Hand-over after the visit to the regional water board

The board supplies pumping stations and small villages from a 6 kV network. It wants a twin-transformer kiosk substation, 2 x 63 kVA, 6/0.4 kV, that stands outdoors on a concrete plinth over a cable pit. If one supply fails, staff must be able to switch chosen circuits to the other transformer by hand. The two transformers must never run in parallel. The board would take 60 complete stations a year.

**Connections**
- Each transformer has its own 6 kV cable from below: three cores of 35 mm², 44 mm over the sheath.
- Network fault level is 6.3 kA, 16 kA peak; impulse level is 60 kV.
- Eight outgoing 400 V circuits, 40 A each, leave downward.

**Site and transport**
- The plot allows 5.0 x 4.5 m with doors shut, and 2.5 m height.
- No load on the lorry may be wider than 2.55 m.
- The truck crane lifts 2.5 t at the reach needed.
- Air runs from -45 to +40 °C; snow load is 1.5 kPa.
- Protection is at least IP23 everywhere.

**Use**
- There is no auxiliary supply for switching. One person works each high-voltage handle with no more than 250 N.
- Nobody may reach the replaceable high-voltage parts until they are switched off and earthed.
- A transformer must be exchangeable on site without dismantling the building.
- All the oil of a leaking transformer must stay inside.

**Price**

The board compares us with pole-mounted sets. We need about €30,000 ex works, complete. They accept plain, hand-worked equipment if it is safe and spares are ordinary.

## Design

**What the ratings ask for**

Each transformer gives 63,000 / (1.73 x 400) = 91 A and draws 6.1 A at 6 kV. Load current therefore sizes little on the high-voltage side. The 60 kV impulse level asks for 90 mm of air to earth, and the 16 kA peak sizes the bars ahead of the fuses. Snow puts 0.0015 x 4486 x 3980 = 27 kN on the roof.

**Two halves that fit the lorry**

One shell for both sets would be 4.4 m wide, against 2.55 m on the road. I split the station into two welded modules, each 2200 x 3900, bolted together on site. Concrete walls 80 mm thick would weigh about 2.7 t a module even without the doorways (14.1 m² x 0.08 x 2400), so the crane rules them out. Walls are 2 mm steel panels with their upright edges folded in by 50 mm, on a frame of 100 x 45 channel.

**Working from outside**

Each module has a high-voltage room in front, a transformer room in the middle and a low-voltage room at the rear. Walk-in corridors 0.8 m deep before the cells and the panels would add 1.1 m and make the station about 5.0 m deep, over the plot's 4.5 m. Instead, every room opens through a pair of outside leaves.

A 10° roof would put the ridge at 2.55 m, too high. The gable falls only 60 mm over 2243 mm. Its sheets are welded, and a cap bedded in sealant covers the ridge, so only the ridge depends on an overlap.

**Switching 6 kV by hand**

A vacuum breaker needs a relay, a trip supply and much of the price aim. A three-pole air switch with fuses does the work. Copper blades 30 x 6 swing about 63° and leave more than 240 mm open. An arcing jaw parts last, inside an acetal chute. Insulating links of glass-epoxy join the blades to an earthed shaft.

The lever and the shaft crank are parallel, both 100 mm at the rod. An over-centre spring pulls the crank onto either stop. At the end of the throw it pulls with 4.45 N/mm x 80 mm = 360 N at an arm of 54 mm, or 19 N m. That is 76 N at the middle of the grip, 255 mm out. Jaw friction comes on top.

**Earthed before anyone reaches the fuses**

A second shaft carries the earthing blades. Between the two shafts lies an 803 mm rod that bears on two cams. The shafts are 881 mm apart; two round cam rims would need 803 + 90 = 893 mm. So one cam must show its flat before the other can turn, and both switches cannot be closed together. A peg on the earthing lever bars the fuse door while that switch is open. It clears the door only about mid-throw, where the spring takes the lever over to earthed. A trapped key for the transformer room comes free only in the earthed position. That room's lock must take no other key; the parts list still names one lock for every room, to be put right before release.

**Bars for the fault**

Busbars 150 mm apart push each other with 2e-7 x 0.87 x 16,000² / 0.15 = 300 N/m. The longest takes this over the 1.36 m between its bends, 204 N to each end, and its bolts are 1.46 m apart. With ends free to turn, 40 x 8 aluminium sees 204 x (0.73 - 0.34) = 80 N m, or about 190 MPa, close to yield; the clamped ends relieve it. A 4 mm bar would see four times that and bend. Aluminium 6101-T6 serves the price. Softer 4 mm bars from the wall bushings onward give a little and spare the transformer's bushings.

**A transformer that slides out**

Cast-resin windings want clean, dry air, which a louvred outdoor room does not offer, and they cost more. I take oil. The core has 76 cm² of net steel, so 2.75 V a turn gives 2.75 / (4.44 x 50 x 0.0076) = 1.63 T. Aluminium windings again serve the price.

Core and coils hang from the lid, and corrugated walls cool the oil. The tank stands on two HEB 100 rails in a tray. The rails lift its runners 3 mm above the tray's edge, and the side doorway is 1260 wide for runners 610 long. The transformer goes out sideways once its connections and four bolts are off.

**Changing over at 400 V**

Each module has a knife switch, a 100 A breaker, copper busbars and four fuse-switches. Cables of 35 mm² carry 91 / 35 = 2.6 A/mm². A tie joins the two busbar sets through a knife switch in the left module and a breaker in the right. Auxiliary contacts of both incoming breakers lie in series with the tie breaker's shunt trip, so only two of the three breakers stay closed. But that trip opens the tie only a moment after it has been closed, and it works only while its miniature breaker is on. So each of the three breakers also has a trapped-key lock: it closes only with a key in place, and gives the key back only when locked open. The station has two keys, ordered with its three breakers; the model shows the locks without them. When a supply fails, the key of its breaker goes to the tie.

**Making 120 modules a year**

That number pays for no press tools. Sheet parts are laser-cut and folded; leaves with louvres are punched on a turret. This asks for one thickness almost throughout, relieved corners and straight bends. Rails and base members are sawn from rolled sections. Outdoor steel is powder coated after welding, with threads and earth faces masked. Porcelain is turned before firing. Fuses, arresters, low-voltage switches, breakers, instruments, locks and hinges are bought as ordinary spares.

**Order of assembly**

1. Weld base, floors, walls, cells and tray; coat.
2. Fit the wall bushings, lower in the bench-built switch, bolt the bars.
3. Slide in the filled transformer.
4. Lower in the low-voltage panels and wire them.
5. Hang the leaves.
6. Bolt the modules together, connect the tie, screw on the roof halves and cap the ridge.

**Check against the brief**

- Plot and height: met. Over handles and the ridge cap's screws it measures 4538 x 4032 x 2221, which leaves 279 mm of the 2.5 m for the plinth.
- Road width: met, 2.27 m for a module with its handles.
- Lift: 4300 / 2 = 2150 kg a module with oil, an estimate; to be weighed.
- 60 kV impulse: to be tested. The outgoing bars pass 97 mm below an earthed rail, and the busbars keep 130 mm between phases.
- 6.3 kA fault level and 16 kA peak: to be tested, since the long busbar has little reserve. If it bends, bars 10 mm thick would bring its 190 MPa down to 122. The arresters also serve as its posts, and their maker must confirm that load.
- Handle force: to be tested with jaw friction.
- Access only when off and earthed: met for sound fuses, with the levers at their stops. Missed after a fuse has blown: the blades earth the lower clips only, so the upper one must be proved dead. The switch's upper contacts and the busbars also stay live behind the open door, with no screen before them. The open door does not hold the earthing lever, which must be locked by hand, and the arresters lie behind a screwed cover with no interlock. The earthing drive needs a second set of blades for the upper clips, and a shutter that covers the live contacts and busbars before the door is free; the handle force must then be worked out afresh. A catch must hold the earthing lever while the door is open, and the arrester cover needs a lock whose key only the board's earthed feeder switch releases. Each transformer room, with its bare terminals, needs the lock of its own described above. The model below has none of these changes, and they hold up its release.
- Eight circuits of 40 A, and changeover by hand: met, with the outgoing cables led down through the floor. Four circuits may together draw only the 91 A of their transformer, and after a changeover all eight share 91 A, so some must be shed.
- Never in parallel: met. The three breakers have two keys between them, so the third cannot be closed, even with the shunt trip dead. No third key may be cut.
- Incoming cables: met, with a 44 mm grommet and a saddle in each module.
- Exchange of a transformer: met; its highest stem, at 1242 mm, passes under the doorway's head at 1886.
- Oil: met, cold or hot. Warmed by 60 K the 133 litres filled take 133 x 1.045 = 139 litres. A tray 1060 wide would hold 136 beside the rails, and a complete leak would spill about 3. At 1160 wide it holds 115.4 x 137.4 x 9.7 cm = 154 litres, less 4 for the rails, which leaves 11 to spare. The margin needs a level plinth.
- Snow: met for strength by calculation, not for sag. The most loaded rafter's web alone sees about 93 MPa and the sheet 176 MPa, against a yield of 235, but the sheet sags between rafters, and water can stand on so flat a roof. The rafters must be set closer before release; a calculation of the sag, still to be made, must show how close.
- IP23: to be tested. Louvres open downward over 7 mm slots; the other rooms have sponge seals.
- -45 to +40 °C: missed in the heat, to be tested in the cold. Each low-voltage room has a 100 W heater. The 16 lower louvres of a transformer room, 13 cm² each, pass only about 10 litres of air a second, which at 15 K carries off 0.18 kW of the 1.7 kW lost. The sheet sheds some of the rest. The side leaves need more louvres, as many as a full-load heat run shows; the model lacks them, and this too holds up its release. Hot oil squeezes its 11-litre air cushion past the relief valve's 0.3 bar, and the valve then breathes, so the oil needs sampling.
- Price: not costed. The air switch, aluminium conductors, plain sheet and bought spares serve it, but only a priced parts list can show the €30,000, and it is due before release.

One more limit: the two neighbouring leaves at the joint can stand open together only at about a right angle.

design.py (build123d, millimetres) builds the pieces and their assembly, and ends with product, the parts list, where each made piece names the folder of its shop programs. Its other words: bodies: what moves as one, the first standing still; joins: how the copies of a body hold; joints: a tree, each at 0 in the pose drawn; stops: copies that meet at the end of a range; loops: pins that close a linkage; followers: pushed along until they touch; springs: their two ends; cables: drawn only; order: each copy with the way it comes from, and how far; show: about six seconds of the product at work; carries: the load of its use; yearly: how many are made in a year; spec: the ratings, loads, sizes and flows of such a product; drives: what moves each axis; tools: tool points with their payload; fills: oil, gas, sand, potting or vacuum in a vessel, not drawn. Part 1 of 5:

FILE: design.py
"""Twin-transformer kiosk substation, 2 x 63 kVA, 6/0.4 kV.

x = 0 is the joint of the two modules, y = 0 the front wall, z = 0 the ground.
From front to rear each module has an HV room, a transformer room and an LV room.
"""

from math import acos, atan2, cos, degrees, dist, radians, sin, sqrt, tan

from build123d import *


# ---- Sizes: housing ----
MODULE_W, DEPTH, JOINT_GAP = 2200, 3900, 6
HALF_W = MODULE_W / 2
MODULE_X = HALF_W + JOINT_GAP / 2
SKIN, WALL_D = 2, 50
RELIEF, HEADER_TAB = 2 * SKIN + 0.5, 100  # notch where two bends meet; welding tabs
INNER_W = HALF_W - SKIN  # from the module's middle to the inside of its skin
BAY_X = INNER_W / 2  # middle of the switch bay (outer) and the cable bay (inner)
BASE_H, BASE_FLANGE, BASE_WALL = 100, 45, 5
BASE_WEB_X = HALF_W - BASE_FLANGE
FLOOR_T = 4
FLOOR_Z = BASE_H + FLOOR_T
WALL_TOP = 2030
WALL_H = WALL_TOP - FLOOR_Z
HV_WALL_Y, LV_WALL_Y = 1650, 3150  # partitions
POST_SIDE, SEAM_Y = 195, 1130
SIDE_DOOR_Y = 2400
JOINT_PANEL_L = (DEPTH - 2 * POST_SIDE) / 3
JOINT_BOLT_OFF, JOINT_BOLT_EDGE, SPACER_W = 200, 150, 50
JOINT_SEAL_T, JOINT_SEAL_W, JOINT_SEAL_Y = 9, 20, 20  # sponge, squeezed by a third
LIFT_HOLE_D, LIFT_HOLE_Y = 40, 500  # for lifting bars
PAD_W, PAD_T = 40, 10  # tapped bars under the floor
EARTH_BOSS_Y, BOSS_D, BOSS_L = 900, 30, 20
CABLE_HOLE_D, TIE_HOLE_D, TIE_HOLE_Y = 110, 80, 3390
PORT_Y, PORT_Z, PORT_W, PORT_H = 3600, 290, 90, 110
PORT_SCREWS = [(0, s * (PORT_H / 2 + 10)) for s in (-1, 1)]
GAUGE = 550  # transformer rails
MEMBER_Y = (700, HV_WALL_Y, SIDE_DOOR_Y - GAUGE / 2, SIDE_DOOR_Y + GAUGE / 2, LV_WALL_Y)

# ---- Sizes: roof ----
OVERHANG, SOFFIT, RIDGE_Z, EAVE_Z, RIDGE_GAP = 40, 90, 2215, 2155, 1
ROOF_W, ROOF_L = MODULE_X + HALF_W + OVERHANG, DEPTH + 2 * OVERHANG
ROOF_SLOPE = degrees(atan2(RIDGE_Z - EAVE_Z, ROOF_W))
RIDGE_H = RIDGE_Z - WALL_TOP - SKIN  # soffit to the underside of the roof sheet
ROOF_SHEET_L, RAFTER_GAP, RAFTER_FOOT, RAFTER_TOP_L = ROOF_L / 3, 8, 25, 1900
ROOF_SCREW_Z, POST_SCREW_Y, SKIRT_H, SKIRT_T, CLEAT_W = 1970, 165, 80, 8, 40
END_SCREW_X, SIDE_SCREW_X = (-900, -450, 0, 450, 900), (-560, 0, 560)
CAP_HALF, CAP_T, CAP_SCREW_X, CAP_SCREW_Y, CAP_WASHER = 60, 1, 35, 450, (12, 2)

# ---- Sizes: outer doors ----
END_LEAF_W, SIDE_LEAF_W, LEAF_H, LEAF_Z = 1030, 660, 1850, 995  # LEAF_Z: middle of the leaves
LEAF_PROUD, LEAF_D, LEAF_GAP, LEAF_LAP = 26, 23, 2, 30
END_OPENING, SIDE_OPENING = END_LEAF_W - LEAF_LAP, SIDE_LEAF_W - LEAF_LAP  # half widths
OPENING_H = 2 * (LEAF_Z - FLOOR_Z)
HEAD_Z = FLOOR_Z + OPENING_H
GUTTER, GUTTER_T = 20, 3
SEAL_T, SEAL_W, SEAL_SINK = 6, 10, 2  # a shut leaf presses it so far onto the gutter's edge
HINGE_D, HINGE_REACH, HINGE_HALF, HINGE_PIN = 18, 12, 40, 10
PLUG_WELD_D = 6  # holes that place the hinges on a leaf and are welded shut
END_HINGE_Z, SIDE_HINGE_Z = (-700, 0, 700), (-700, 700)
STRIP_X, STRIP_RIVET_X = (-10, 45), 30
STRIP_RIVET_Z = (-908, *range(-710, 711, 284), 908)
LOCK_X, LOCK_Z, LOCK_NOSE = 123, 160, 22
LOCK_CASE, LOCK_BARREL, LOCK_CAM = (-80, 30, -35, 35), 16, (36, 8)
HANDLE_X, HANDLE_Z, HANDLE_L, HANDLE_W, HANDLE_T, HANDLE_OUT = 115, -80, 170, 25, 6, 40
SIGN_SIDE, SIGN_Z, SIGN_T = 160, 425, 1  # SIGN_SIDE: to the sharp corners
LABEL_W, LABEL_H, LABEL_Z = 345, 112, 349
LABEL_RIVETS = [(i * (LABEL_W / 2 - 10), k * (LABEL_H / 2 - 10)) for i in (-1, 1) for k in (-1, 1)]
LOUVRE_L, LOUVRE_W, LOUVRE_H, LOUVRE_PITCH, LOUVRE_ROWS, LOUVRE_X, LOUVRE_Z = 170, 30, 10, 45, 4, 128, 775
SCREEN_T = 1
SLIDE_X, SLIDE_D, SLIDE_HOLE_D, SLIDE_THROW, SLIDE_OUT = 50, 10, 11, 25, 12
SLIDE_CASE, SLIDE_NOSE, SLIDE_KNOB_Z = (-165, -50), 6, -105  # from the gutter: the welds stay clear of the seal
STIFFENER_L, STIFFENER_W, STIFFENER_D, STIFFENER_X = 1320, 50, 20, 230
LEAF_SWING, JOINT_LEAF_SWING = 171, 167  # until a leaf meets the base, or the next module
LEAF_OPEN = 110  # far enough to work in a room
BOND_Z = 720  # earth leads of the leaves, above their middle
LAMP_X, LAMP_Y, LAMP_L, LAMP_FIX = 300, 27, 300, 140

# ---- Sizes: inner doors ----
DOOR_D, DOOR_GAP, FLAG_OUT, FLAG_W, LATCH_IN, LATCH_D, PANE_LAP, PANE_T = 15, 3, 6, 12, 35, 30, 8, 3
INNER_SWING = {"cell": (95, 95), "switch": (179, 119), "breaker": (120, 175), "feeder": (126, 135), "auxiliary": (171, 123)}  # left and right module: until each meets something
FRONT_D = 30  # flanges of the cell and panel fronts

# ---- Sizes: HV room; y from the switch's rails, z from the ground
CELL_Y, SWITCH_Y = 400, 1100  # from the front wall
CELL_DOOR = {"box": (-340, 340, 150, 1650), "hand": 1, "hinges": (350, 1450), "latches": (900,), "windows": [(0, 1400)], "window": (480, 160), "pane": "Cell pane"}
COVER_LAP = 25
COVER_SCREWS = [(x, z) for x in (-355, 355) for z in (400, 1400)]
POLE_PITCH = 200
POLES = (-POLE_PITCH, 0, POLE_PITCH)
POST_H, BAR_W, BAR_T, BAR_BEND = 120, 40, 8, 20  # for 16 kA peak
SOFT_BAR_T, SOFT_BAR_BEND = 4, 8  # behind the fuses; they give, and spare the transformer's bushings
FACE_Y = -POST_H - BAR_T  # front of the bars, on which the jaws stand
JAW_T, JAW_W, JAW_H, ARC_JAW_H, JAW_OFF, CONTACT_UP = 1.5, 30, 52, 82, 32.5, 36
BLADE_T, BLADE_W, BLADE_L, BLADE_PIN = 6, 30, 405, 130
BLADE_PIVOT = (FACE_Y - CONTACT_UP, 1280)
FUSE_BODY, FUSE_D, FUSE_CAP_D, FUSE_CAP_L = 292, 56, 45, 33  # IEC 60282-1
CLIP_T, CLIP_GRIP, JAW_PRELOAD = 0.8, 0.3, 1.2  # JAW_PRELOAD: degrees by which a free leg stands in
TOP_POST_Z, MID_POST_Z = 1600 + JAW_OFF, BLADE_PIVOT[1] - JAW_OFF
LOW_POST_Z = MID_POST_Z - FUSE_BODY - FUSE_CAP_L - 2 * JAW_OFF
CHUTE_W, CHUTE_H, CHUTE_FACE, CHUTE_SCREW, CHUTE_TAP = 45, 165, 18, 72, (20, 24)
CHUTE_ROOM, CHUTE_SLIT = (31, ARC_JAW_H + 10, 30.5, 6), (8, 16, 40)  # width, end, depth; corner radius
MAIN_SHAFT, EARTH_SHAFT = (50, 1440), (BLADE_PIVOT[0], 585)
SHAFT_D, JOURNAL_D, JOURNAL_PLAY, PIN_D, PIN_CHAMFER, PIN_HEAD = 25, 20, 0.2, 12, 0.5, (18, 3)
BUSH_D, BUSH_PRESS, BUSH_L, BUSH_FLANGE_D, BUSH_FLANGE = 25, 0.05, 10, 30, 3
CHEEK_X, CHEEK_T, CHEEK_FLANGE, CHEEK_Y, CHEEK_TOP = 370, 4, 40, (-260, 150), 1700
CHEEK_FOOT_IN, CHEEK_FOOT_Y, SLING_HOLE_D = 23, (-200, 90), 40
CHEEK_FEET = [(s * (CHEEK_X + CHEEK_T - CHEEK_FOOT_IN), y) for s in (-1, 1) for y in CHEEK_FOOT_Y]
POST_RAIL, ANGLE_RAIL = (80, 30, 4), (60, 8)
CRANK_R, CRANK_W, CRANK_T, CRANK_X, CRANK_ANGLE, THROW = 100, 36, 8, 399, 45, 90
ROD_W, ROD_T, POLE_LINK_W, POLE_LINK_T, PLAY = 30, 8, 25, 6, 0.5
STOP_R, STOP_D = 65, 20
ANCHOR_R, ANCHOR_D, SPRING_X, SPRING_D, SPRING_WIRE, SPRING_COILS, SPRING_FREE = 250, 16, 428, 26, 4, 54, 260  # over-centre spring
GROOVE_D, HOOK_GROOVE_D, HOOK_GROOVE_W = 10, 8, 5
HOOK_REACH = (HOOK_GROOVE_D + SPRING_WIRE) / 2
CAM_X, CAM_R, CAM_FLAT, BLOCK_ROD_D, GUIDE_T = 388, 45, 33, 16, 5
LEVER_OUT, LEVER_L, LEVER_W, GRIP_L, MAIN_LEVER_Z, EARTH_LEVER_Z = 45, 300, 24, 90, 1320, 720
LUG_T, PADLOCK_R, PEG_AT, PEG_L, HEEL_OFF = 4, 35, (30, 190), 78, 40
STRUT_X, STRUT_T, STRUT_BEND, STRUT_TAB, STRUT_BOLT = (345, 415), 8, 12, 50, (356, -30)  # from each lever's pivot to a cheek; z from the pivot
LEVER_Y = CELL_Y - SWITCH_Y - LEVER_OUT
KEY_LOCK_D, KEY_LOCK_L, KEY_BOLT_D, KEY_THROW, SECTOR_R = 20, 50, 8, 12, 44  # trapped-key lock on the earthing lever
HV_BUS_Z, HV_BUS_STEP, CLEAT_RAIL_Z, HV_CABLE_D, SADDLE_FIX = 1840, 150, 980, 44, 45
HV_CORE_D, CRUTCH_UP, BREAKOUT_T, BREAKOUT_SKIRT, BREAKOUT_FINGER = 16, 110, 3.5, 160, 70  # the cable's cores part at the crutch, over its saddle
SLEEVE_D = HV_CABLE_D + 2 * BREAKOUT_T
SADDLE_D = SLEEVE_D - 1  # it squeezes the sleeve
HV_CABLE_Y = SWITCH_Y - SADDLE_D / 2
HV_CORES = [(-10, 6), (0, -12), (10, 6)]
ARRESTER_IN = 40  # from the middle of the cable bay toward the switch
RETURN_Z = 712  # where the outgoing bars pass back under the lowest rail
WALL_BUSHING_Z, WALL_STEM_D, WALL_STEM_L, WALL_SEAT_D, BUSHING_PLATE = 1400, 16, 330, 76, (660, 200, 8)
WALL_STEM_TAP = (24, 29)
BUSHING_PLATE_BOLTS = [(x, z) for x in (-310, 310) for z in (-60, 60)]
WALL_BUSHING_Y = HV_WALL_Y - BUSHING_PLATE[2] / 2

# ---- Sizes: transformer 63 kVA; z from the underside of the tank
TRAY_W, TRAY_L, TRAY_H, TRAY_T, TRAY_X, SKID_X, SKID_HOLE_D = 1160, 1380, 100, 3, 454, 275, 12  # the tray holds all the oil when hot
RAIL_L, RAIL_H, RAIL_WEB, RAIL_FLANGE, RAIL_HOLE_Y = 900, 100, 6, 10, 28  # HEB 100
TANK_Z = FLOOR_Z + TRAY_T + RAIL_H + BASE_FLANGE
TANK_L, TANK_W, TANK_H, TANK_FLOOR_T, TANK_END_T, DRAIN_Z = 790, 320, 740, 4, 4, 35
FIN_T, FIN_GAP, FIN_DEPTH, FIN_PITCH, FIN_COUNT, FIN_END, FIN_RIM = 1.5, 6, 80, 45, 15, 25, 8
FIN_WALL_L = 2 * FIN_END + (FIN_COUNT - 1) * FIN_PITCH + FIN_GAP + 2 * FIN_T
OIL_LITRES = 133  # under a cushion of 11 litres of air
TANK_EARTH = (TANK_L / 2 + TANK_END_T, 100, 90)
RIM_W, RIM_T, LID_T = 40, 10, 8
GASKET_W, GASKET_T, REBATE_W, REBATE_D = 12, 4, 16, 3.2  # the lid stops on the rim when the gasket is squeezed 20%
LID_Z = TANK_FLOOR_T + TANK_H + RIM_T
LID_TOP = LID_Z + LID_T
LID_BOLTS = [(x, y) for x in (-420, -210, 0, 210, 420) for y in (-185, 185)] + [(-420, 0), (420, 0)]
LEG_PITCH, LEG_H, PACKETS = 245, 340, ((100, 44), (80, 74), (50, 96))  # 76 cm2 net: 1.63 T at 2.75 V a turn
LEGS = (-LEG_PITCH, 0, LEG_PITCH)
YOKE_H, YOKE_T, CORE_Z = 85, PACKETS[-1][1], 20
LEG_Z = CORE_Z + YOKE_H
COIL_PLATE_T, TIE_ROD_HOLE, PLATE_EAR, TANK_PLAY, OIL_WAY = 20, 20, 45, 1, 15
COIL_H = LEG_H - 2 * COIL_PLATE_T
LEG_TUBE, LV_COIL, BARRIER, HV_COIL = (116, 110), (156, 116), (170, 164), (232, 176)  # outside, inside
KVA, HZ, HV_VOLTS, LV_VOLTS, LV_TURNS, TAP_RANGE, CORE_SHEET = 63, 50, 6000, 400, 84, 0.05, 0.3
CLAMP, CLAMP_L, CLAMP_BOLT_X = (80, 40, 5), 700, 320
TIE_RODS = [(i * LEG_PITCH / 2, k * 72) for i in (-1, 1) for k in (-1, 1)]
TIE_ROD_L = LID_Z - 2 * TANK_FLOOR_T
BUSHING_GASKET_T, BUSHING_SEAT = 3, 2.4  # free, and squeezed 20%
STEM_D, STEM_HEAD, STEM_PROUD, STEM_THREAD = 12, (20, 6), 35, 37
STEM_CORD, STEM_GLAND, STEM_NUT = 4, (18.4, 5), (26, 12)  # O-ring squeezed 20% in its recess, under a flange nut DIN 6923
HV_BUSHING = {"hole": 45, "d": 80, "above": 190, "below": 80, "sheds": 4, "at": [(x, -85) for x in POLES]}
LV_BUSHING = {"hole": 28, "d": 50, "above": 60, "below": 30, "sheds": 1, "at": [(x, 110) for x in (-150, -50, 50, 150)]}  # EN 50386, 1 kV 250 A
FILLER_AT, GAUGE_AT, THERMOMETER_AT, TAP_AT, LIFT_LUG_X, LIFT_LUG_T = (-300, 95), (300, 105), (-300, -10), (300, 0), 365, 8
FILLER_D, FILLER_BORE, FILLER_SOCKET, FILLER_RELIEF, FINE_PITCH = 45, 33, 20, (36.5, 4), 1.5
FILLER_H, FILLER_THREAD, GAUGE_THREAD, THERMOMETER_THREAD, TAP_THREAD, TAP_DROP = 100, 36, 24, 20, 36, 150
TAPS, TAP_PITCH = (-2, -1, 0, 1, 2), 18  # steps of 2.5%

# ---- Sizes: LV panels; as seen from the rear, from a panel's lower left corner ----
PANEL_W, PANEL_H, PANEL_SEAM_Z, PANEL_EDGE, PANEL_RECESS = 1050, 1800, 1665, 960, 90
AUX_W = 2 * PANEL_EDGE - PANEL_W
PANEL_D, PANEL_LID, SIDE_FLANGE, SIDE_LAP, SIDE_FOOT_X, SIDE_FOOT_Y = 565, 250, 32, 20, 20, 490
OUTLET_X, OUTLET_Y, LV_INLET_Z = (PANEL_W / 3, 2 * PANEL_W / 3), 380, 1800
FEEDER_X, FEEDER_Z, MAIN_SWITCH = (575, 817), (408, 822), (173, 1326)  # hinge lines of the switches
WINDOW, WINDOW_UP = (90, 65), 45
BREAKER_AT, BREAKER_FACE, BREAKER_BACK, BREAKER_FIX = (881, 1383), (100, 88), 100, [(-17.5, -63), (17.5, 63)]
BREAKER_POLES, BREAKER_TAB, BREAKER_SEAT = (-35, 0, 35), (45, 105), BREAKER_BACK - 34
BREAKER_W, BREAKER_H, BRACKET_W, BRACKET_H, BRACKET_T = 105, 165, 216, 170, 4
BREAKER_LOCK = (32, 18, -10)  # trapped-key lock beside the toggle: x, diameter, front
TIE_OPENING, TIE_COVER_LAP, TOGGLE_LEAN = (BRACKET_W + 6, 220), 20, 20
NICHE, NICHE_D, TEST_BLOCK_AT, TEST_BLOCK_FIX = (362, 686, 1197, 1570), 150, (510, 1255), 100
BLANK_AT = (706, 1470)
SWITCH_DOOR = {"box": (30, 315, 90, 1570), "hand": -1, "hinges": (230, 1000, 1420), "latches": (347, 1310),
               "windows": [(168, MAIN_SWITCH[1] + WINDOW_UP)], "window": WINDOW, "pane": "Panel pane"}
BREAKER_DOOR = {"box": (745, 1017, 1200, 1570), "hand": 1, "hinges": (1256, 1514), "latches": (1385,), "windows": []}
FEEDER_DOOR = {"box": (463, 929, 90, 1100), "hand": 1, "hinges": (284, 906), "latches": (595,),
               "windows": [(x, z + WINDOW_UP) for x in FEEDER_X for z in FEEDER_Z], "window": WINDOW,
               "pane": "Feeder pane", "panes": [(sum(FEEDER_X) / 2, sum(FEEDER_Z) / 2 + WINDOW_UP)]}
AUX_DOOR = {"box": (AUX_W / 2 - 300, AUX_W / 2 + 300, 300, 1100), "hand": 1, "hinges": (450, 950), "latches": (700,), "windows": []}
LV_RAIL_Y = 265
LV_POLES, KNIFE_UP, KNIFE_FIX, KNIFE_CRANK, KNIFE_REACH = (-55, 0, 55), 60, 95, 60, 165
KNIFE_TOP, KNIFE_FOOT, FUSED_FOOT, NH_Z, NH_UP, TERMINAL_UP = 125, -35, -160, -85, 47, 36  # terminals and fuse
NH_BLADE_T, NH_OPEN, NH_SPAN, NH_JAW_W, NH_JAW_T = 6, 5, 56.5, 18, 0.8  # IEC 60269 size 00; NH_OPEN: the jaws at rest
POLE_H = 31
DRIVE_BOSS = 8  # tapped M5 from behind
DRIVE_OUT, DRIVE_CRANK, DRIVE_THROW, DRIVE_SLOT, LINK_PIN, LINK_T = 16, 30, 140, (-9, 9, -24, 42), 8, 3
LINK_X, LINK_GROOVE, LINK_PIN_L = 4.5, (6.3, 7.05), 8.5  # from the middle of the crank
# up: the lever's pivot over the switch's hinge; tilt: how far the linkage is turned for it; neck: where the grip begins
FEEDER_DRIVE = {"up": 16, "tilt": 0, "lever": 185, "neck": 90, "radius": 30, "fix": 50}
MAIN_DRIVE = {"up": 144, "tilt": 29, "lever": 235, "neck": 125, "radius": 50, "fix": 72}
DRIVE_W, DRIVE_BASE, DRIVE_BLEND, DRIVE_NECK_T = 28, 20, 25, 5
PLACARD_W, PLACARD_H, PLACARD_T, PLACARD_OUT, PLACARD_Z, PLACARD_EYE = 170, 88, 12, 14, 710, 8
PLACARD_EYES = [(s * (PLACARD_W / 2 - PLACARD_EYE), PLACARD_H / 2 - PLACARD_EYE) for s in (-1, 1)]
BUS_W, BUS_T, BUS_Z, BUS_SUPPORT_X, BUS_SUPPORT, BUS_TAP_X, CT_X = 25, 10, (1040, 1110, 1180), (310, 1010), (40, 20), 696, 910
BUS_Y = LV_RAIL_Y - BUS_SUPPORT[1]
METER_AT, METER_BEZEL, METER_CUTOUT = [(560, 1500), (700, 1500)], 72, 68
DIN_DEVICES = {"LV arrester": -180, "Auxiliary breaker": -120, "Energy meter": -20, "Heater": 180}
DIN_L, DIN_FIX, DIN_H = 500, 235, 7.5  # IEC 60715

# ---- Sizes: LV cables, and their places about the middle of the holes that they pass
MAIN_CABLE_D, FEEDER_CABLE_D, LAMP_CABLE_D, CONTROL_CABLE_D, WIRE_D = 11, 8, 7, 6, 4
OUTLET_CORES, OUTLET_ROW = (-6, 6, 18, -18), 10  # three phases and the neutral, in two rows
INLET_CORES, INLET_LAMP = (21, 7, -7, -21), 25
TIE_CORES, TIE_CONTROL, TIE_FEED_Y, WIRE_LANE_Y, CORE_PITCH = [(0, 0), (12, 0), (24, 0), (14, -12)], (0, -22), -12, -24, 14

# ---- Sizes: standard parts ----
HEX = {6: (10, 4, 5.2), 8: (13, 5.3, 6.8), 10: (16, 6.4, 8.4), 12: (18, 7.5, 10.8)}  # across flats, head, nut
CLEAR = {4: 4.5, 5: 5.5, 6: 6.6, 8: 9, 10: 11, 12: 13.5}
TAP_DRILL = {4: 3.3, 5: 4.2, 6: 5, 8: 6.8, 10: 8.5, 12: 10.2}
PILOT_D, RIVET_HOLE_D = 3.3, 4.2  # for tapping screws 4.2, and for rivets 4 in coated sheet
PAN_HEAD = {4: (8, 3.1), 5: (9.5, 3.7), 6: (12, 4.6)}
LOCK_COLLAR = {8: (12.2, 10.4, 9.2), 12: (16.9, 14.4, 14.4)}  # of a lock nut: across its foot, across its top, height overall
E_CLIP = {6: (12, 0.7), 10: (20, 1.2)}  # by groove: outside, thickness
CONICAL_WASHER = {8: (18, 2), 10: (23, 2.5)}  # DIN 6796, pressed flat: outside, thickness

X, Y, Z = Vector(1, 0, 0), Vector(0, 1, 0), Vector(0, 0, 1)
CUT = Mode.SUBTRACT


# ---- Features: each works on the BuildPart that is open ----
# An outline along "X" is drawn in (y, z), along "Y" in (x, z), along "Z" in (x, y).
def sweep_straight(sketch, axis, start, end, mode=Mode.ADD):
    plane, way = {"X": (Plane.YZ, X), "Y": (Plane.XZ, Y), "Z": (Plane.XY, Z)}[axis]
    extrude(Pos(way * start) * plane.location * sketch, amount=end - start, dir=way, mode=mode)


def outline(points):
    """A polygon; a third number in a point rounds that corner."""
    with BuildSketch(mode=Mode.PRIVATE) as sketch:
        with BuildLine():
            Polyline([p[:2] for p in points], close=True)
        make_face()
        for u, v, radius in (p for p in points if len(p) == 3):
            fillet(sketch.vertices().sort_by_distance((u, v, 0))[0], radius)
    return sketch.sketch


def prism(axis, points, start, end, mode=Mode.ADD):
    sweep_straight(outline(points), axis, start, end, mode)


def oblong(u0, u1, v0, v1, radius=0):
    return [(u, v, radius) if radius else (u, v) for u, v in ((u0, v0), (u1, v0), (u1, v1), (u0, v1))]


def centred(u, v, w, h, radius=0):
    return oblong(u - w / 2, u + w / 2, v - h / 2, v + h / 2, radius)


def block(x0, x1, y0, y1, z0, z1, mode=Mode.ADD):
    with Locations(((x0 + x1) / 2, (y0 + y1) / 2, (z0 + z1) / 2)):
        Box(abs(x1 - x0), abs(y1 - y0), abs(z1 - z0), mode=mode)


def rounds(axis, d, centres, start, end, mode=Mode.ADD):
    with BuildSketch(mode=Mode.PRIVATE) as sketch:
        with Locations(*centres):
            Circle(d / 2)
    sweep_straight(sketch.sketch, axis, start, end, mode)


def holes(axis, d, centres, start, end):
    rounds(axis, d, centres, start, end, CUT)


def blind_thread(d, tapped, drilled, at, mouth, way):
    """A tapped hole along Z, with the core hole that runs on under its thread."""
    for size, depth in ((d, tapped), (TAP_DRILL[d], drilled)):
        holes("Z", size, [at], *sorted((mouth, mouth + way * depth)))


def hexagon(flats, start, end, mode=Mode.ADD):
    prism("Z", [polar(flats / sqrt(3), a) for a in range(0, 360, 60)], start, end, mode)


def turned(profile, mode=Mode.ADD):
    """Revolves points (r, z) about Z."""
    revolve(Plane.XZ * outline(profile), Axis.Z, mode=mode)


def ring(outer, inner, start, end, mode=Mode.ADD):
    turned(oblong(inner / 2, outer / 2, start, end), mode)


def bar_between(axis, a, b, width, start, end, mode=Mode.ADD):
    """A flat bar with round ends about the points a and b."""
    with BuildSketch(mode=Mode.PRIVATE) as sketch:
        with Locations(((a[0] + b[0]) / 2, (a[1] + b[1]) / 2)):
            SlotCenterToCenter(dist(a, b), width, rotation=bearing(a, b))
    sweep_straight(sketch.sketch, axis, start, end, mode)


def fold(axis, line, t, start, end, radius=None):
    """Sheet folded along a line; the metal lies to its left. A third number is that bend's inside radius."""
    radius = radius or t
    ways = [(Vector(*b[:2]) - Vector(*a[:2])).normalized() for a, b in zip(line, line[1:])]
    near, far = [], []
    for point, a, b in zip(line, ways[:1] + ways, ways + ways[-1:]):
        shift = Z.cross(a + b) * (t / (1 + a.dot(b)))
        turn, r = a.cross(b).Z, point[2] if len(point) == 3 else radius
        radii = ([], []) if abs(turn) < 1e-9 else ([r + t], [r]) if turn > 0 else ([r], [r + t])
        near.append((*point[:2], *radii[0]))
        far.append((point[0] + shift.X, point[1] + shift.Y, *radii[1]))
    prism(axis, near + far[::-1], start, end)


def pan(x0, x1, z0, z1, depth, t, short=(0, 0)):
    """A face at y = 0 with four flanges toward +y and relieved corners; short cuts back the flanges at x0 and x1."""
    zone, gap = 2 * t + 0.5, t + 0.2
    block(x0 + zone, x1 - zone, 0, t, z0 + zone, z1 - zone)
    fold("X", [(depth, z1), (0, z1), (0, z0), (depth, z0)], t, x0 + zone, x1 - zone)
    fold("Z", [(x0, depth), (x0, 0), (x0 + zone, 0)], t, z0 + zone + short[0], z1 - zone - short[0])
    fold("Z", [(x1 - zone, 0), (x1, 0), (x1, depth)], t, z0 + zone + short[1], z1 - zone - short[1])
    for z in (z0, z1 - t):
        block(x0, x1, zone, depth, z, z + t)
    for x, less in zip((x0, x1 - t), short):
        if not less:
            block(x, x + t, zone, depth, z0 + gap, z1 - gap)


def channel(height, flange, wall, length):
    """Rolled channel along X, centred; its back at y = 0, its flanges toward +y."""
    block(-length / 2, length / 2, 0, flange, -height / 2, height / 2)
    block(-length / 2, length / 2, wall, flange, wall - height / 2, height / 2 - wall, CUT)


def polar(radius, angle, about=(0, 0)):
    return about[0] + radius * cos(radians(angle)), about[1] + radius * sin(radians(angle))


def bearing(a, b):
    return degrees(atan2(b[1] - a[1], b[0] - a[0]))


def pair(u, v=0):
    return [(-u, v), (u, v)]


ORIGIN = [(0, 0)]


# ---- Standard parts ----
def make_bolt(d, length):
    flats, head, _ = HEX[d]
    with BuildPart() as part:
        hexagon(flats, 0, head)
        rounds("Z", d, ORIGIN, -length, 0)
    return part.part


def make_contact_bolt(d, length):
    """For joints that carry current: its captive conical washer keeps up the pressure."""
    (flats, head, _), (washer, t) = HEX[d], CONICAL_WASHER[d]
    with BuildPart() as part:
        hexagon(flats, t, t + head)
        rounds("Z", washer, ORIGIN, 0, t)
        rounds("Z", d, ORIGIN, t - length, 0)
    return part.part


def make_nut(d):
    flats, _, height = HEX[d]
    with BuildPart() as part:
        hexagon(flats, 0, height)
        holes("Z", d, ORIGIN, 0, height)
    return part.part


def make_lock_nut(d):
    (flats, _, height), (foot, crown, top) = HEX[d], LOCK_COLLAR[d]
    with BuildPart() as part:
        hexagon(flats, 0, height)
        turned([(0, height), (foot / 2, height), (crown / 2, top), (0, top)])
        holes("Z", d, ORIGIN, 0, top)
    return part.part


def make_screw(d, length):
    head, height = PAN_HEAD[d]
    with BuildPart() as part:
        turned([(0, -length), (d / 2, -length), (d / 2, 0), (head / 2, 0), (head / 2, 0.45 * height), (0.3 * head, height), (0, height)])
        for w, h in ((d, d / 5), (d / 5, d)):
            prism("Z", centred(0, 0, w, h), height / 2, height, CUT)
    return part.part


def make_roof_screw():
    with BuildPart() as part:
        turned([(0, -12), (4, -12), (4, 0), (7, 0), (7, 0.7), (5.8, 2.5), (2.8, 4.4), (0, 4.4)])
        hexagon(5, 1.6, 4.4, CUT)
    return part.part


def make_tapping_screw():
    with BuildPart() as part:
        turned([(0, -13), (0.4, -13), (2.1, -9.6), (2.1, 0), (4, 0), (4, 2), (2.6, 3.5), (0, 3.5)])
        for w, h in ((4, 0.8), (0.8, 4)):
            prism("Z", centred(0, 0, w, h), 1.7, 3.5, CUT)
    return part.part


def make_sealing_screw():
    screw, (washer, t) = make_tapping_screw(), CAP_WASHER
    with BuildPart() as part:
        with Locations((0, 0, t)):
            add(screw)
        rounds("Z", washer, ORIGIN, 0, t)
    return part.part


def make_rivet(d, grip):
    head = [(0.875 * d, 0), (0.7 * d, 0.33 * d), (0.35 * d, 0.55 * d), (0, 0.6 * d)]
    with BuildPart() as part:
        turned([(r, -grip - z) for r, z in head[::-1]] + [(d / 2, -grip), (d / 2, 0)] + head)
    return part.part


def make_clip(groove):
    outside, t = E_CLIP[groove]
    with BuildPart() as part:
        ring(outside, groove, 0, t)
        block(0, outside, -0.43 * groove, 0.43 * groove, 0, t, CUT)
    return part.part


# ---- Base and floor ----
def make_base_channel():
    with BuildPart() as part:
        channel(BASE_H, BASE_FLANGE, BASE_WALL, DEPTH)
        holes("Y", LIFT_HOLE_D, pair(DEPTH / 2 - LIFT_HOLE_Y), 0, BASE_WALL)
    return part.part


def make_cross_member():
    with BuildPart() as part:
        channel(BASE_H, BASE_FLANGE, BASE_WALL, 2 * BASE_WEB_X)
    return part.part


def floor_plate(y0, y1, cables=(), bolts=()):
    """Drawn for the right module; the left one has it turned over."""
    with BuildPart() as part:
        block(-HALF_W, HALF_W, 0, y1 - y0, -FLOOR_T / 2, FLOOR_T / 2)
        for d, centres in ((CABLE_HOLE_D, cables), (CLEAR[10], bolts)):
            if centres:
                holes("Z", d, [(x, y - y0) for x, y in centres], -FLOOR_T, FLOOR_T)
    return part.part


def make_hv_floor():
    return floor_plate(0, HV_WALL_Y, [(-BAY_X, HV_CABLE_Y)], [(BAY_X + x, SWITCH_Y + y) for x, y in CHEEK_FEET])


def make_transformer_floor():
    return floor_plate(HV_WALL_Y, LV_WALL_Y)


PANEL_FEET_X = [x for a, b in ((PANEL_EDGE - PANEL_W, PANEL_EDGE), (-PANEL_EDGE, AUX_W - PANEL_EDGE)) for x in (a + SIDE_FOOT_X, b - SIDE_FOOT_X)]


def make_lv_floor():
    front = DEPTH - PANEL_RECESS
    return floor_plate(LV_WALL_Y, DEPTH, [(PANEL_EDGE - x, front - OUTLET_Y) for x in OUTLET_X], [(x, front - SIDE_FOOT_Y) for x in PANEL_FEET_X])


def floor_pad(bolts):
    """Flat bar along X, welded under the floor and tapped M10"""
    with BuildPart() as part:
        block(min(bolts) - PAD_W / 2, max(bolts) + PAD_W / 2, -PAD_W / 2, PAD_W / 2, -PAD_T, 0)
        holes("Z", 10, [(x, 0) for x in bolts], -PAD_T, 0)
    return part.part


def make_switch_pad():
    return floor_pad(CHEEK_FOOT_Y)


def make_panel_pad():
    return floor_pad(PANEL_FEET_X)


# ---- Walls: x along the wall, the outer face at y = 0, the foot at z = 0 ----
def corner_post(mirrored):
    front = HALF_W - END_OPENING
    with BuildPart() as part:
        fold("Z", [(-front, WALL_D), (-front, 0), (0, 0), (0, POST_SIDE), (-WALL_D, POST_SIDE)], SKIN, 0, WALL_H)
        holes("X", CLEAR[8], [(POST_SCREW_Y, ROOF_SCREW_Z - FLOOR_Z)], -SKIN, 0)
        if mirrored:
            mirror(part.part, about=Plane.YZ, mode=Mode.REPLACE)
    return part.part


def make_right_post():
    return corner_post(False)


def make_left_post():
    return corner_post(True)


def wall_skin(length):
    fold("Z", [(-length / 2, WALL_D), (-length / 2, 0), (length / 2, 0), (length / 2, WALL_D)], SKIN, 0, WALL_H)


def wall_panel(length, *patterns):
    with BuildPart() as part:
        wall_skin(length)
        for d, centres in patterns:
            holes("Y", d, centres, 0, SKIN)
    return part.part


def make_front_side_panel():
    return wall_panel(SEAM_Y - POST_SIDE)


def make_middle_side_panel():
    return wall_panel(SIDE_DOOR_Y - SIDE_OPENING - SEAM_Y)


def make_rear_side_panel():
    return wall_panel(DEPTH - POST_SIDE - SIDE_DOOR_Y - SIDE_OPENING)


def make_port_side_panel():
    """The left wall's rear panel, with the port for a temporary cable."""
    y0, y1 = SIDE_DOOR_Y + SIDE_OPENING, DEPTH - POST_SIDE
    x, z = (y0 + y1) / 2 - PORT_Y, PORT_Z - FLOOR_Z
    with BuildPart() as part:
        wall_skin(y1 - y0)
        prism("Y", centred(x, z, PORT_W, PORT_H, 10), 0, SKIN, CUT)
        holes("Y", PILOT_D, [(x + u, z + v) for u, v in PORT_SCREWS], 0, SKIN)
    return part.part


def make_port_cover():
    with BuildPart() as part:
        prism("Y", centred(0, 0, PORT_W + 30, PORT_H + 40, 5), -SKIN, 0)
        holes("Y", CLEAR[4], PORT_SCREWS, -SKIN, 0)
    return part.part


JOINT_BOLTS = [(JOINT_BOLT_OFF, JOINT_BOLT_EDGE), (JOINT_BOLT_OFF, WALL_H - JOINT_BOLT_EDGE)]


def make_joint_panel():
    return wall_panel(JOINT_PANEL_L, (CLEAR[12], JOINT_BOLTS))


def make_middle_joint_panel():
    return wall_panel(JOINT_PANEL_L)


def make_tie_joint_panel():
    middle = DEPTH - POST_SIDE - JOINT_PANEL_L / 2
    return wall_panel(JOINT_PANEL_L, (CLEAR[12], JOINT_BOLTS), (TIE_HOLE_D, [(middle - TIE_HOLE_Y, WALL_H / 2)]))


def make_joint_spacer():
    """Flat bar between the modules, through which their bolts clamp"""
    with BuildPart() as part:
        prism("Z", centred(0, 0, SPACER_W, JOINT_GAP), 0, WALL_H)
        holes("Y", CLEAR[12], [(0, z) for _, z in JOINT_BOLTS], -JOINT_GAP, JOINT_GAP)
    return part.part


def make_joint_seal():
    with BuildPart() as part:
        prism("Z", centred(0, 0, JOINT_SEAL_T, JOINT_SEAL_W), 0, WALL_H)
    return part.part


def make_partition():
    return wall_panel(INNER_W)


def make_bushing_partition():
    z = WALL_BUSHING_Z - FLOOR_Z
    with BuildPart() as part:
        wall_skin(INNER_W)
        prism("Y", centred(0, z, BUSHING_PLATE[0] - 80, BUSHING_PLATE[1] - 40, 20), 0, SKIN, CUT)
        holes("Y", CLEAR[8], [(u, z + v) for u, v in BUSHING_PLATE_BOLTS], 0, SKIN)
    return part.part


def make_cable_partition():
    return wall_panel(INNER_W, (CABLE_HOLE_D, [(0, LV_INLET_Z - FLOOR_Z)]))


def header(half, screws):
    """Over a door opening; the ends of its soffit are turned up and welded to the jambs."""
    top = WALL_TOP - HEAD_Z
    with BuildPart() as part:
        fold("X", [(0, top), (0, 0), (WALL_D, 0)], SKIN, RELIEF - half, half - RELIEF)
        block(-half, half, 0, SKIN, RELIEF, top)
        fold("Y", [(-half, HEADER_TAB), (-half, 0), (half, 0), (half, HEADER_TAB)], SKIN, RELIEF, WALL_D)
        holes("Y", CLEAR[8], [(x, ROOF_SCREW_Z - HEAD_Z) for x in screws], 0, SKIN)
        holes("Z", PILOT_D, [(LAMP_X + x, y) for x, y in pair(LAMP_FIX, LAMP_Y)], 0, SKIN)
    return part.part


def make_end_header():
    return header(END_OPENING, END_SCREW_X)


def make_side_header():
    return header(SIDE_OPENING, SIDE_SCREW_X)


def gutter(length, slides):
    """Angle round a door opening: one leg lies on the wall, the other stands out and carries the seal."""
    with BuildPart() as part:
        prism("X", [(0, 0), (0, GUTTER), (-GUTTER_T, GUTTER), (-GUTTER_T, GUTTER_T), (-GUTTER, GUTTER_T), (-GUTTER, 0)], -length / 2, length / 2)
        if slides:
            holes("Z", SLIDE_HOLE_D, pair(SLIDE_X, -SLIDE_OUT), 0, GUTTER_T)
    return part.part


def make_jamb_gutter():
    return gutter(OPENING_H, False)


def make_end_gutter():
    return gutter(2 * (END_OPENING + GUTTER), True)


def make_side_gutter():
    return gutter(2 * (SIDE_OPENING + GUTTER), True)


def door_seal(half):
    with BuildPart() as part:
        prism("Y", centred(0, 0, 2 * (half + SEAL_W), OPENING_H + 2 * SEAL_W), -SEAL_T, 0)
        prism("Y", centred(0, 0, 2 * half, OPENING_H), -SEAL_T, 0, CUT)
    return part.part


def make_end_door_seal():
    return door_seal(END_OPENING)


def make_side_door_seal():
    return door_seal(SIDE_OPENING)


def grommet(hole, wall, *cables):
    """An open ring, or one with a membrane that is pierced for the cables and closes round them"""
    with BuildPart() as part:
        ring(hole, hole - 14, -wall, 0)
        ring(hole + 14, hole - 14, 0, 4)
        turned([(hole / 2 - 7, -wall), (hole / 2 - 7, -wall - 5), (hole / 2 - 2, -wall - 5), (hole / 2 + 0.7, -wall)])
        if cables:
            rounds("Z", hole - 14, ORIGIN, 0, 2)
        for d, centres in cables:
            holes("Z", d, centres, 0, 2)
    return part.part


def make_hv_grommet():
    return grommet(CABLE_HOLE_D, FLOOR_T, (HV_CABLE_D, ORIGIN))


def make_floor_grommet():
    return grommet(CABLE_HOLE_D, FLOOR_T, (FEEDER_CABLE_D, [(x, s * OUTLET_ROW) for x in OUTLET_CORES for s in (-1, 1)]))


def make_partition_grommet():
    return grommet(CABLE_HOLE_D, SKIN, (MAIN_CABLE_D, [(0, z) for z in INLET_CORES]), (LAMP_CABLE_D, [(INLET_LAMP, 0)]))


def make_tie_grommet():
    return grommet(TIE_HOLE_D, JOINT_GAP + 2 * SKIN, (MAIN_CABLE_D, [(-y, z) for y, z in TIE_CORES]), (CONTROL_CABLE_D, [(-TIE_CONTROL[0], TIE_CONTROL[1])]))


def make_side_grommet():
    return grommet(TIE_HOLE_D, SKIN)


def make_twin_side_grommet():
    return grommet(TIE_HOLE_D, 4 * SKIN)


def make_boss():
    """Tapped M12: the earth point on the base, and the tank's drain"""
    with BuildPart() as part:
        turned([(6, 0), (BOSS_D / 2, 0), (BOSS_D / 2, BOSS_L - 1), (BOSS_D / 2 - 1, BOSS_L), (6, BOSS_L)])
    return part.part


def make_lamp():
    with BuildPart() as part:
        block(-LAMP_L / 2, LAMP_L / 2, -15, 15, -3, 0)
        prism("X", [(-15, -3), (-15, -28, 12), (15, -28, 12), (15, -3)], 25 - LAMP_L / 2, LAMP_L / 2 - 25)
        holes("Z", CLEAR[4], pair(LAMP_FIX), -3, 0)
    return part.part


# ---- Roof: x from the ridge to the eave, the soffit at z = 0 ----
def roof_height(x):
    return RIDGE_H - x * tan(radians(ROOF_SLOPE))


def gable_fascia(mirrored):
    with BuildPart() as part:
        fold("X", [(0, RIDGE_H), (0, 0), (SOFFIT, 0)], SKIN, RIDGE_GAP, ROOF_W)
        prism("Y", [(0, RIDGE_H), (ROOF_W, roof_height(ROOF_W)), (ROOF_W, RIDGE_H)], 0, SKIN, CUT)
        if mirrored:
            mirror(part.part, about=Plane.XZ, mode=Mode.REPLACE)
    return part.part


def make_right_gable():
    return gable_fascia(False)


def make_left_gable():
    return gable_fascia(True)


def long_fascia(height):
    """Along X; its soffit stops short of the gables' soffits."""
    with BuildPart() as part:
        fold("X", [(0, height), (0, 0), (SOFFIT, 0)], SKIN, SOFFIT - ROOF_L / 2, ROOF_L / 2 - SOFFIT)
        block(SKIN - ROOF_L / 2, ROOF_L / 2 - SKIN, 0, SKIN, 2 * SKIN + 0.5, height)
    return part.part


def make_eave_fascia():
    return long_fascia(EAVE_Z - WALL_TOP - SKIN)


def make_ridge_beam():
    return long_fascia(RIDGE_H - 0.1)


def make_rafter():
    """A tapered channel: its top flange lies at z = 0, along the slope; its lower one is level, on the soffits."""
    ends, level = (RAFTER_GAP, ROOF_W - RAFTER_GAP), Rot(0, -ROOF_SLOPE, 0) * Pos(0, 0, SKIN - RIDGE_H)
    heels = [(level * Pos(x, 0, RAFTER_FOOT)).position for x in ends]
    with BuildPart() as lower:
        fold("X", [(0, RAFTER_FOOT), (0, 0), (RAFTER_FOOT, 0)], SKIN, *ends)
    with BuildPart() as part:
        fold("X", [(WALL_D, 0), (0, 0), (0, -RELIEF)], SKIN, (ROOF_W - RAFTER_TOP_L) / 2, (ROOF_W + RAFTER_TOP_L) / 2)
        prism("Y", [(p.X, p.Z) for p in heels] + [(x, -RELIEF) for x in ends[::-1]], 0, SKIN)
        add(level * lower.part)
    return part.part


def make_roof_sheet():
    with BuildPart() as part:
        block(RIDGE_GAP, ROOF_W + 0.8, -ROOF_SHEET_L / 2, ROOF_SHEET_L / 2, 0, SKIN)
        holes("Z", PILOT_D, [(CAP_SCREW_X, y) for y in (-CAP_SCREW_Y, CAP_SCREW_Y)], 0, SKIN)
    return part.part


def skirt(length, screws):
    """Flat bar under the soffit, inside the wall; tapped M8 for the roof screws."""
    with BuildPart() as part:
        block(-length / 2, length / 2, 0, SKIRT_T, -SKIRT_H, 0)
        holes("Y", 8, [(x, ROOF_SCREW_Z - WALL_TOP) for x in screws], 0, SKIRT_T)
    return part.part


def make_end_skirt():
    return skirt(2 * END_OPENING - 60, END_SCREW_X)


def make_side_skirt():
    return skirt(2 * SIDE_OPENING - 60, SIDE_SCREW_X)


def make_roof_cleat():
    return skirt(CLEAT_W, [0])


CAP_SCREWS = [Rot(0, 0, turn) * Rot(0, ROOF_SLOPE, 0) * Pos(CAP_SCREW_X, k * ROOF_SHEET_L + y, SKIN + CAP_T)
              for turn in (0, 180) for k in (-1, 0, 1) for y in (-CAP_SCREW_Y, CAP_SCREW_Y)]


def make_ridge_cap():
    eave = SKIN - CAP_HALF * tan(radians(ROOF_SLOPE))
    with BuildPart() as part:
        fold("Y", [(-CAP_HALF, eave), (0, SKIN), (CAP_HALF, eave)], CAP_T, -ROOF_L / 2, ROOF_L / 2, radius=2)
        with Locations(*CAP_SCREWS):
            Cylinder(2.5, 4 * CAP_T, mode=CUT)
    return part.part


# ---- Outer doors: x from the meeting edges, the outer face at y = 0, z from the leaves' middle ----
def louvre_places(middle):
    return [(middle + i * LOUVRE_X, 0, k * LOUVRE_Z + (row - (LOUVRE_ROWS - 1) / 2) * LOUVRE_PITCH)
            for i in (-1, 1) for k in (-1, 1) for row in range(LOUVRE_ROWS)]


def louvre_hood():
    """The room that a louvre takes in front of the sheet; it opens downward."""
    half, low = LOUVRE_L / 2, -LOUVRE_W / 2
    with BuildPart(mode=Mode.PRIVATE) as hood:
        prism("X", [(0, low), (0, -low), (-LOUVRE_H, low)], -half, half)
        prism("Z", [(-half, 0), (LOUVRE_H - half, -LOUVRE_H), (half - LOUVRE_H, -LOUVRE_H), (half, 0)], low, -low, Mode.INTERSECT)
    return hood.part


def leaf(width, hinge_z, hand, riveted=True, labelled=False):
    """hand 1: the right leaf, with lock and strip; -1: the left one. The meeting flange stops short of the gutters."""
    x0, x1 = sorted((hand * LEAF_GAP, hand * width))
    short = (LEAF_H - OPENING_H) / 2
    with BuildPart() as part:
        pan(x0, x1, -LEAF_H / 2, LEAF_H / 2, LEAF_D, SKIN, (short, 0)[::hand])
        holes("X", PLUG_WELD_D, [(LEAF_PROUD - HINGE_REACH, z + HINGE_HALF / 2) for z in hinge_z], *sorted((hand * width, hand * (width - SKIN))))
        if hand > 0:
            holes("Y", LOCK_NOSE + 0.4, [(LOCK_X, LOCK_Z)], 0, SKIN)
        if hand > 0 and riveted:
            holes("Y", RIVET_HOLE_D, [(STRIP_RIVET_X, z) for z in STRIP_RIVET_Z], 0, SKIN)
        if labelled:
            holes("Y", RIVET_HOLE_D, [(width / 2 + x, LABEL_Z + z) for x, z in LABEL_RIVETS], 0, SKIN)
    return part.part


def louvred_leaf(hand):
    plain, hood, places = leaf(SIDE_LEAF_W, SIDE_HINGE_Z, hand), louvre_hood(), louvre_places(hand * SIDE_LEAF_W / 2)
    with BuildPart() as part:
        add(plain)
        with Locations(*places):
            add(hood)
        with Locations(*[(x, SKIN, z) for x, _, z in places]):
            add(hood, mode=CUT)
    return part.part


def make_right_end_leaf():
    return leaf(END_LEAF_W, END_HINGE_Z, 1, labelled=True)


def make_rear_leaf():
    """The right leaf of the LV room; its strip is spot welded"""
    return leaf(END_LEAF_W, END_HINGE_Z, 1, riveted=False)


def make_left_end_leaf():
    return leaf(END_LEAF_W, END_HINGE_Z, -1)


def make_right_side_leaf():
    return louvred_leaf(1)


def make_left_side_leaf():
    return louvred_leaf(-1)


def make_leaf_stiffener():
    half = STIFFENER_W / 2
    with BuildPart() as part:
        fold("Z", [(-half, STIFFENER_D), (-half, 0), (half, 0), (half, STIFFENER_D)], SKIN, -STIFFENER_L / 2, STIFFENER_L / 2)
    return part.part


def make_vent_screen():
    """Slotted sheet behind the upper or the lower louvres of a leaf"""
    with BuildPart() as part:
        prism("Y", centred(0, 0, 2 * LOUVRE_X + LOUVRE_L + 24, LOUVRE_ROWS * LOUVRE_PITCH + 20), 0, SCREEN_T)
        with BuildSketch(Plane.XZ):
            with Locations(*pair(LOUVRE_X)):
                with GridLocations(0, 10, 1, 17):
                    Rectangle(LOUVRE_L - 10, 7)
        extrude(amount=-SCREEN_T, mode=CUT)
    return part.part


def meeting_strip(riveted):
    with BuildPart() as part:
        block(*STRIP_X, -SKIN, 0, -LEAF_H / 2, LEAF_H / 2)
        if riveted:
            holes("Y", RIVET_HOLE_D, [(STRIP_RIVET_X, z) for z in STRIP_RIVET_Z], -SKIN, 0)
    return part.part


def make_cover_strip():
    return meeting_strip(True)


def make_rear_strip():
    return meeting_strip(False)


def make_pull_handle():
    half = HANDLE_L / 2
    with BuildPart() as part:
        fold("X", [(0, half), (-HANDLE_OUT, half), (-HANDLE_OUT, -half), (0, -half)], HANDLE_T, -HANDLE_W / 2, HANDLE_W / 2, radius=8)
    return part.part


def hinge_barrel(start, end):
    """Drop-shaped section; its flat tip, toward +y, is welded on."""
    rounds("Z", HINGE_D, ORIGIN, start, end)
    prism("Z", [polar(HINGE_D / 2, 150), polar(HINGE_D / 2, 30), (5, HINGE_REACH), (-5, HINGE_REACH)], start, end)


def make_hinge_pin_half():
    with BuildPart() as part:
        hinge_barrel(-HINGE_HALF, 0)
        rounds("Z", HINGE_PIN - 0.2, ORIGIN, 0, HINGE_HALF - 10)
    return part.part


def make_hinge_socket_half():
    with BuildPart() as part:
        hinge_barrel(0, HINGE_HALF)
        holes("Z", HINGE_PIN, ORIGIN, 0, HINGE_HALF - 8)
    return part.part


def make_lock_case():
    with BuildPart() as part:
        prism("Y", oblong(*LOCK_CASE, 6), SKIN, LEAF_D)
        rounds("Y", LOCK_NOSE, ORIGIN, -6, SKIN)
        holes("Y", LOCK_BARREL, ORIGIN, -6, LEAF_D)
    return part.part


def make_lock_cam():
    """Key barrel and cam; the cam reaches behind the left leaf's flange, and its ramps draw the leaf onto the seal."""
    face, (width, t) = LEAF_D + 0.2, LOCK_CAM
    with BuildPart() as part:
        bar_between("Y", (0, 0), (-LOCK_X - 2, 0), width, face, face + t)
        for s in (-1, 1):
            prism("X", [(face, s * 4), (face, s * width / 2), (face + 3, s * width / 2)], -2 * LOCK_X, LOCK_CASE[0], CUT)
        rounds("Y", LOCK_BARREL - 0.2, ORIGIN, -6, face)
        block(-1, 1, -6, 14, -4, 4, CUT)
    return part.part


def make_lock_escutcheon():
    with BuildPart() as part:
        prism("Y", [(26, 0, 18), (0, 40, 12), (-26, 0, 18), (0, -40, 12)], -6, 0)
        holes("Y", LOCK_NOSE, ORIGIN, -6, 0)
    return part.part

def make_keys():
    """One key in the lock, and a second that hangs from it on a ring."""
    with BuildPart() as part:
        block(-0.95, 0.95, -14, 14, -4, 3.9)
        rounds("X", 24, [(-24, 0)], -0.95, 0.95)
        rounds("Y", 30, [(0, -16)], -29, -27)
        holes("Y", 26, [(0, -16)], -29, -27)
        rounds("Y", 20, [(0, -38)], -29, -27)
        block(-4, 4, -29, -27, -112, -40)
        block(-11, 11, -29, -27, -110, -94)
    return part.part


def make_slide_bolt_case():
    """z = 0 is the gutter's inner face; the knob runs in a slot."""
    with BuildPart() as part:
        block(-14, 14, -SLIDE_OUT, 10, *SLIDE_CASE)
        rounds("Z", 18, ORIGIN, SLIDE_CASE[1], -SLIDE_NOSE)
        holes("Z", SLIDE_D + 0.2, ORIGIN, SLIDE_CASE[0] + 2, -SLIDE_NOSE)
        block(-4.1, 4.1, 0, 10, SLIDE_KNOB_Z - 4 - SLIDE_THROW, SLIDE_KNOB_Z + 4, CUT)
    return part.part


def make_slide_bolt():
    with BuildPart() as part:
        turned([(0, SLIDE_KNOB_Z - 30), (SLIDE_D / 2, SLIDE_KNOB_Z - 30), (SLIDE_D / 2, 12), (SLIDE_D / 2 - 2, 16), (0, 16)])
        rounds("Y", 8, [(0, SLIDE_KNOB_Z)], 0, 35)
    return part.part


def make_earth_stud():
    with BuildPart() as part:
        rounds("Z", 24, ORIGIN, 0, 4)
        hexagon(HEX[6][0], 4, 9)
        rounds("Z", 6, ORIGIN, 9, 13)
    return part.part


def make_warning_sign():
    with BuildPart() as part:
        prism("Y", [(-SIGN_SIDE / 2, 0, 6), (SIGN_SIDE / 2, 0, 6), (0, SIGN_SIDE * sin(radians(60)), 6)], -SIGN_T, 0)
    return part.part


def make_label_plate():
    with BuildPart() as part:
        prism("Y", centred(0, 0, LABEL_W, LABEL_H, 3), -SIGN_T, 0)
        holes("Y", RIVET_HOLE_D, LABEL_RIVETS, -SIGN_T, 0)
    return part.part


# ---- Inner doors: each is drawn about the middle of its face ----
def door_middle(door):
    x0, x1, z0, z1 = door["box"]
    return (x0 + x1) / 2, (z0 + z1) / 2


def door_opening(door):
    x0, x1, z0, z1 = door["box"]
    block(x0 - DOOR_GAP, x1 + DOOR_GAP, 0, SKIN, z0 - DOOR_GAP, z1 + DOOR_GAP, CUT)


def breaker_opening(x, z):
    prism("Y", centred(x, z, BREAKER_FACE[0] + 4, BREAKER_FACE[1] + 4, 2), 0, SKIN, CUT)


def inner_door(door, breaker=False):
    (x0, x1, z0, z1), (cx, cz) = door["box"], door_middle(door)
    with BuildPart() as part:
        pan(x0 - cx, x1 - cx, z0 - cz, z1 - cz, DOOR_D, SKIN)
        holes("Y", LATCH_D + 0.2, [(-door["hand"] * (x1 - cx - LATCH_IN), z - cz) for z in door["latches"]], 0, SKIN)
        for x, z in door["windows"]:
            prism("Y", centred(x - cx, z - cz, *door["window"], 12), 0, SKIN, CUT)
        if breaker:
            breaker_opening(BREAKER_AT[0] - cx, BREAKER_AT[1] - cz)
    return part.part


def make_cell_door():
    return inner_door(CELL_DOOR)


def make_switch_door():
    return inner_door(SWITCH_DOOR)


def make_breaker_door():
    return inner_door(BREAKER_DOOR, True)


def make_feeder_door():
    return inner_door(FEEDER_DOOR)


def make_auxiliary_door():
    return inner_door(AUX_DOOR)


def pane(width, height):
    with BuildPart() as part:
        prism("Y", centred(0, 0, width + 2 * PANE_LAP, height + 2 * PANE_LAP, 5), 0, PANE_T)
    return part.part


def make_cell_pane():
    return pane(*CELL_DOOR["window"])
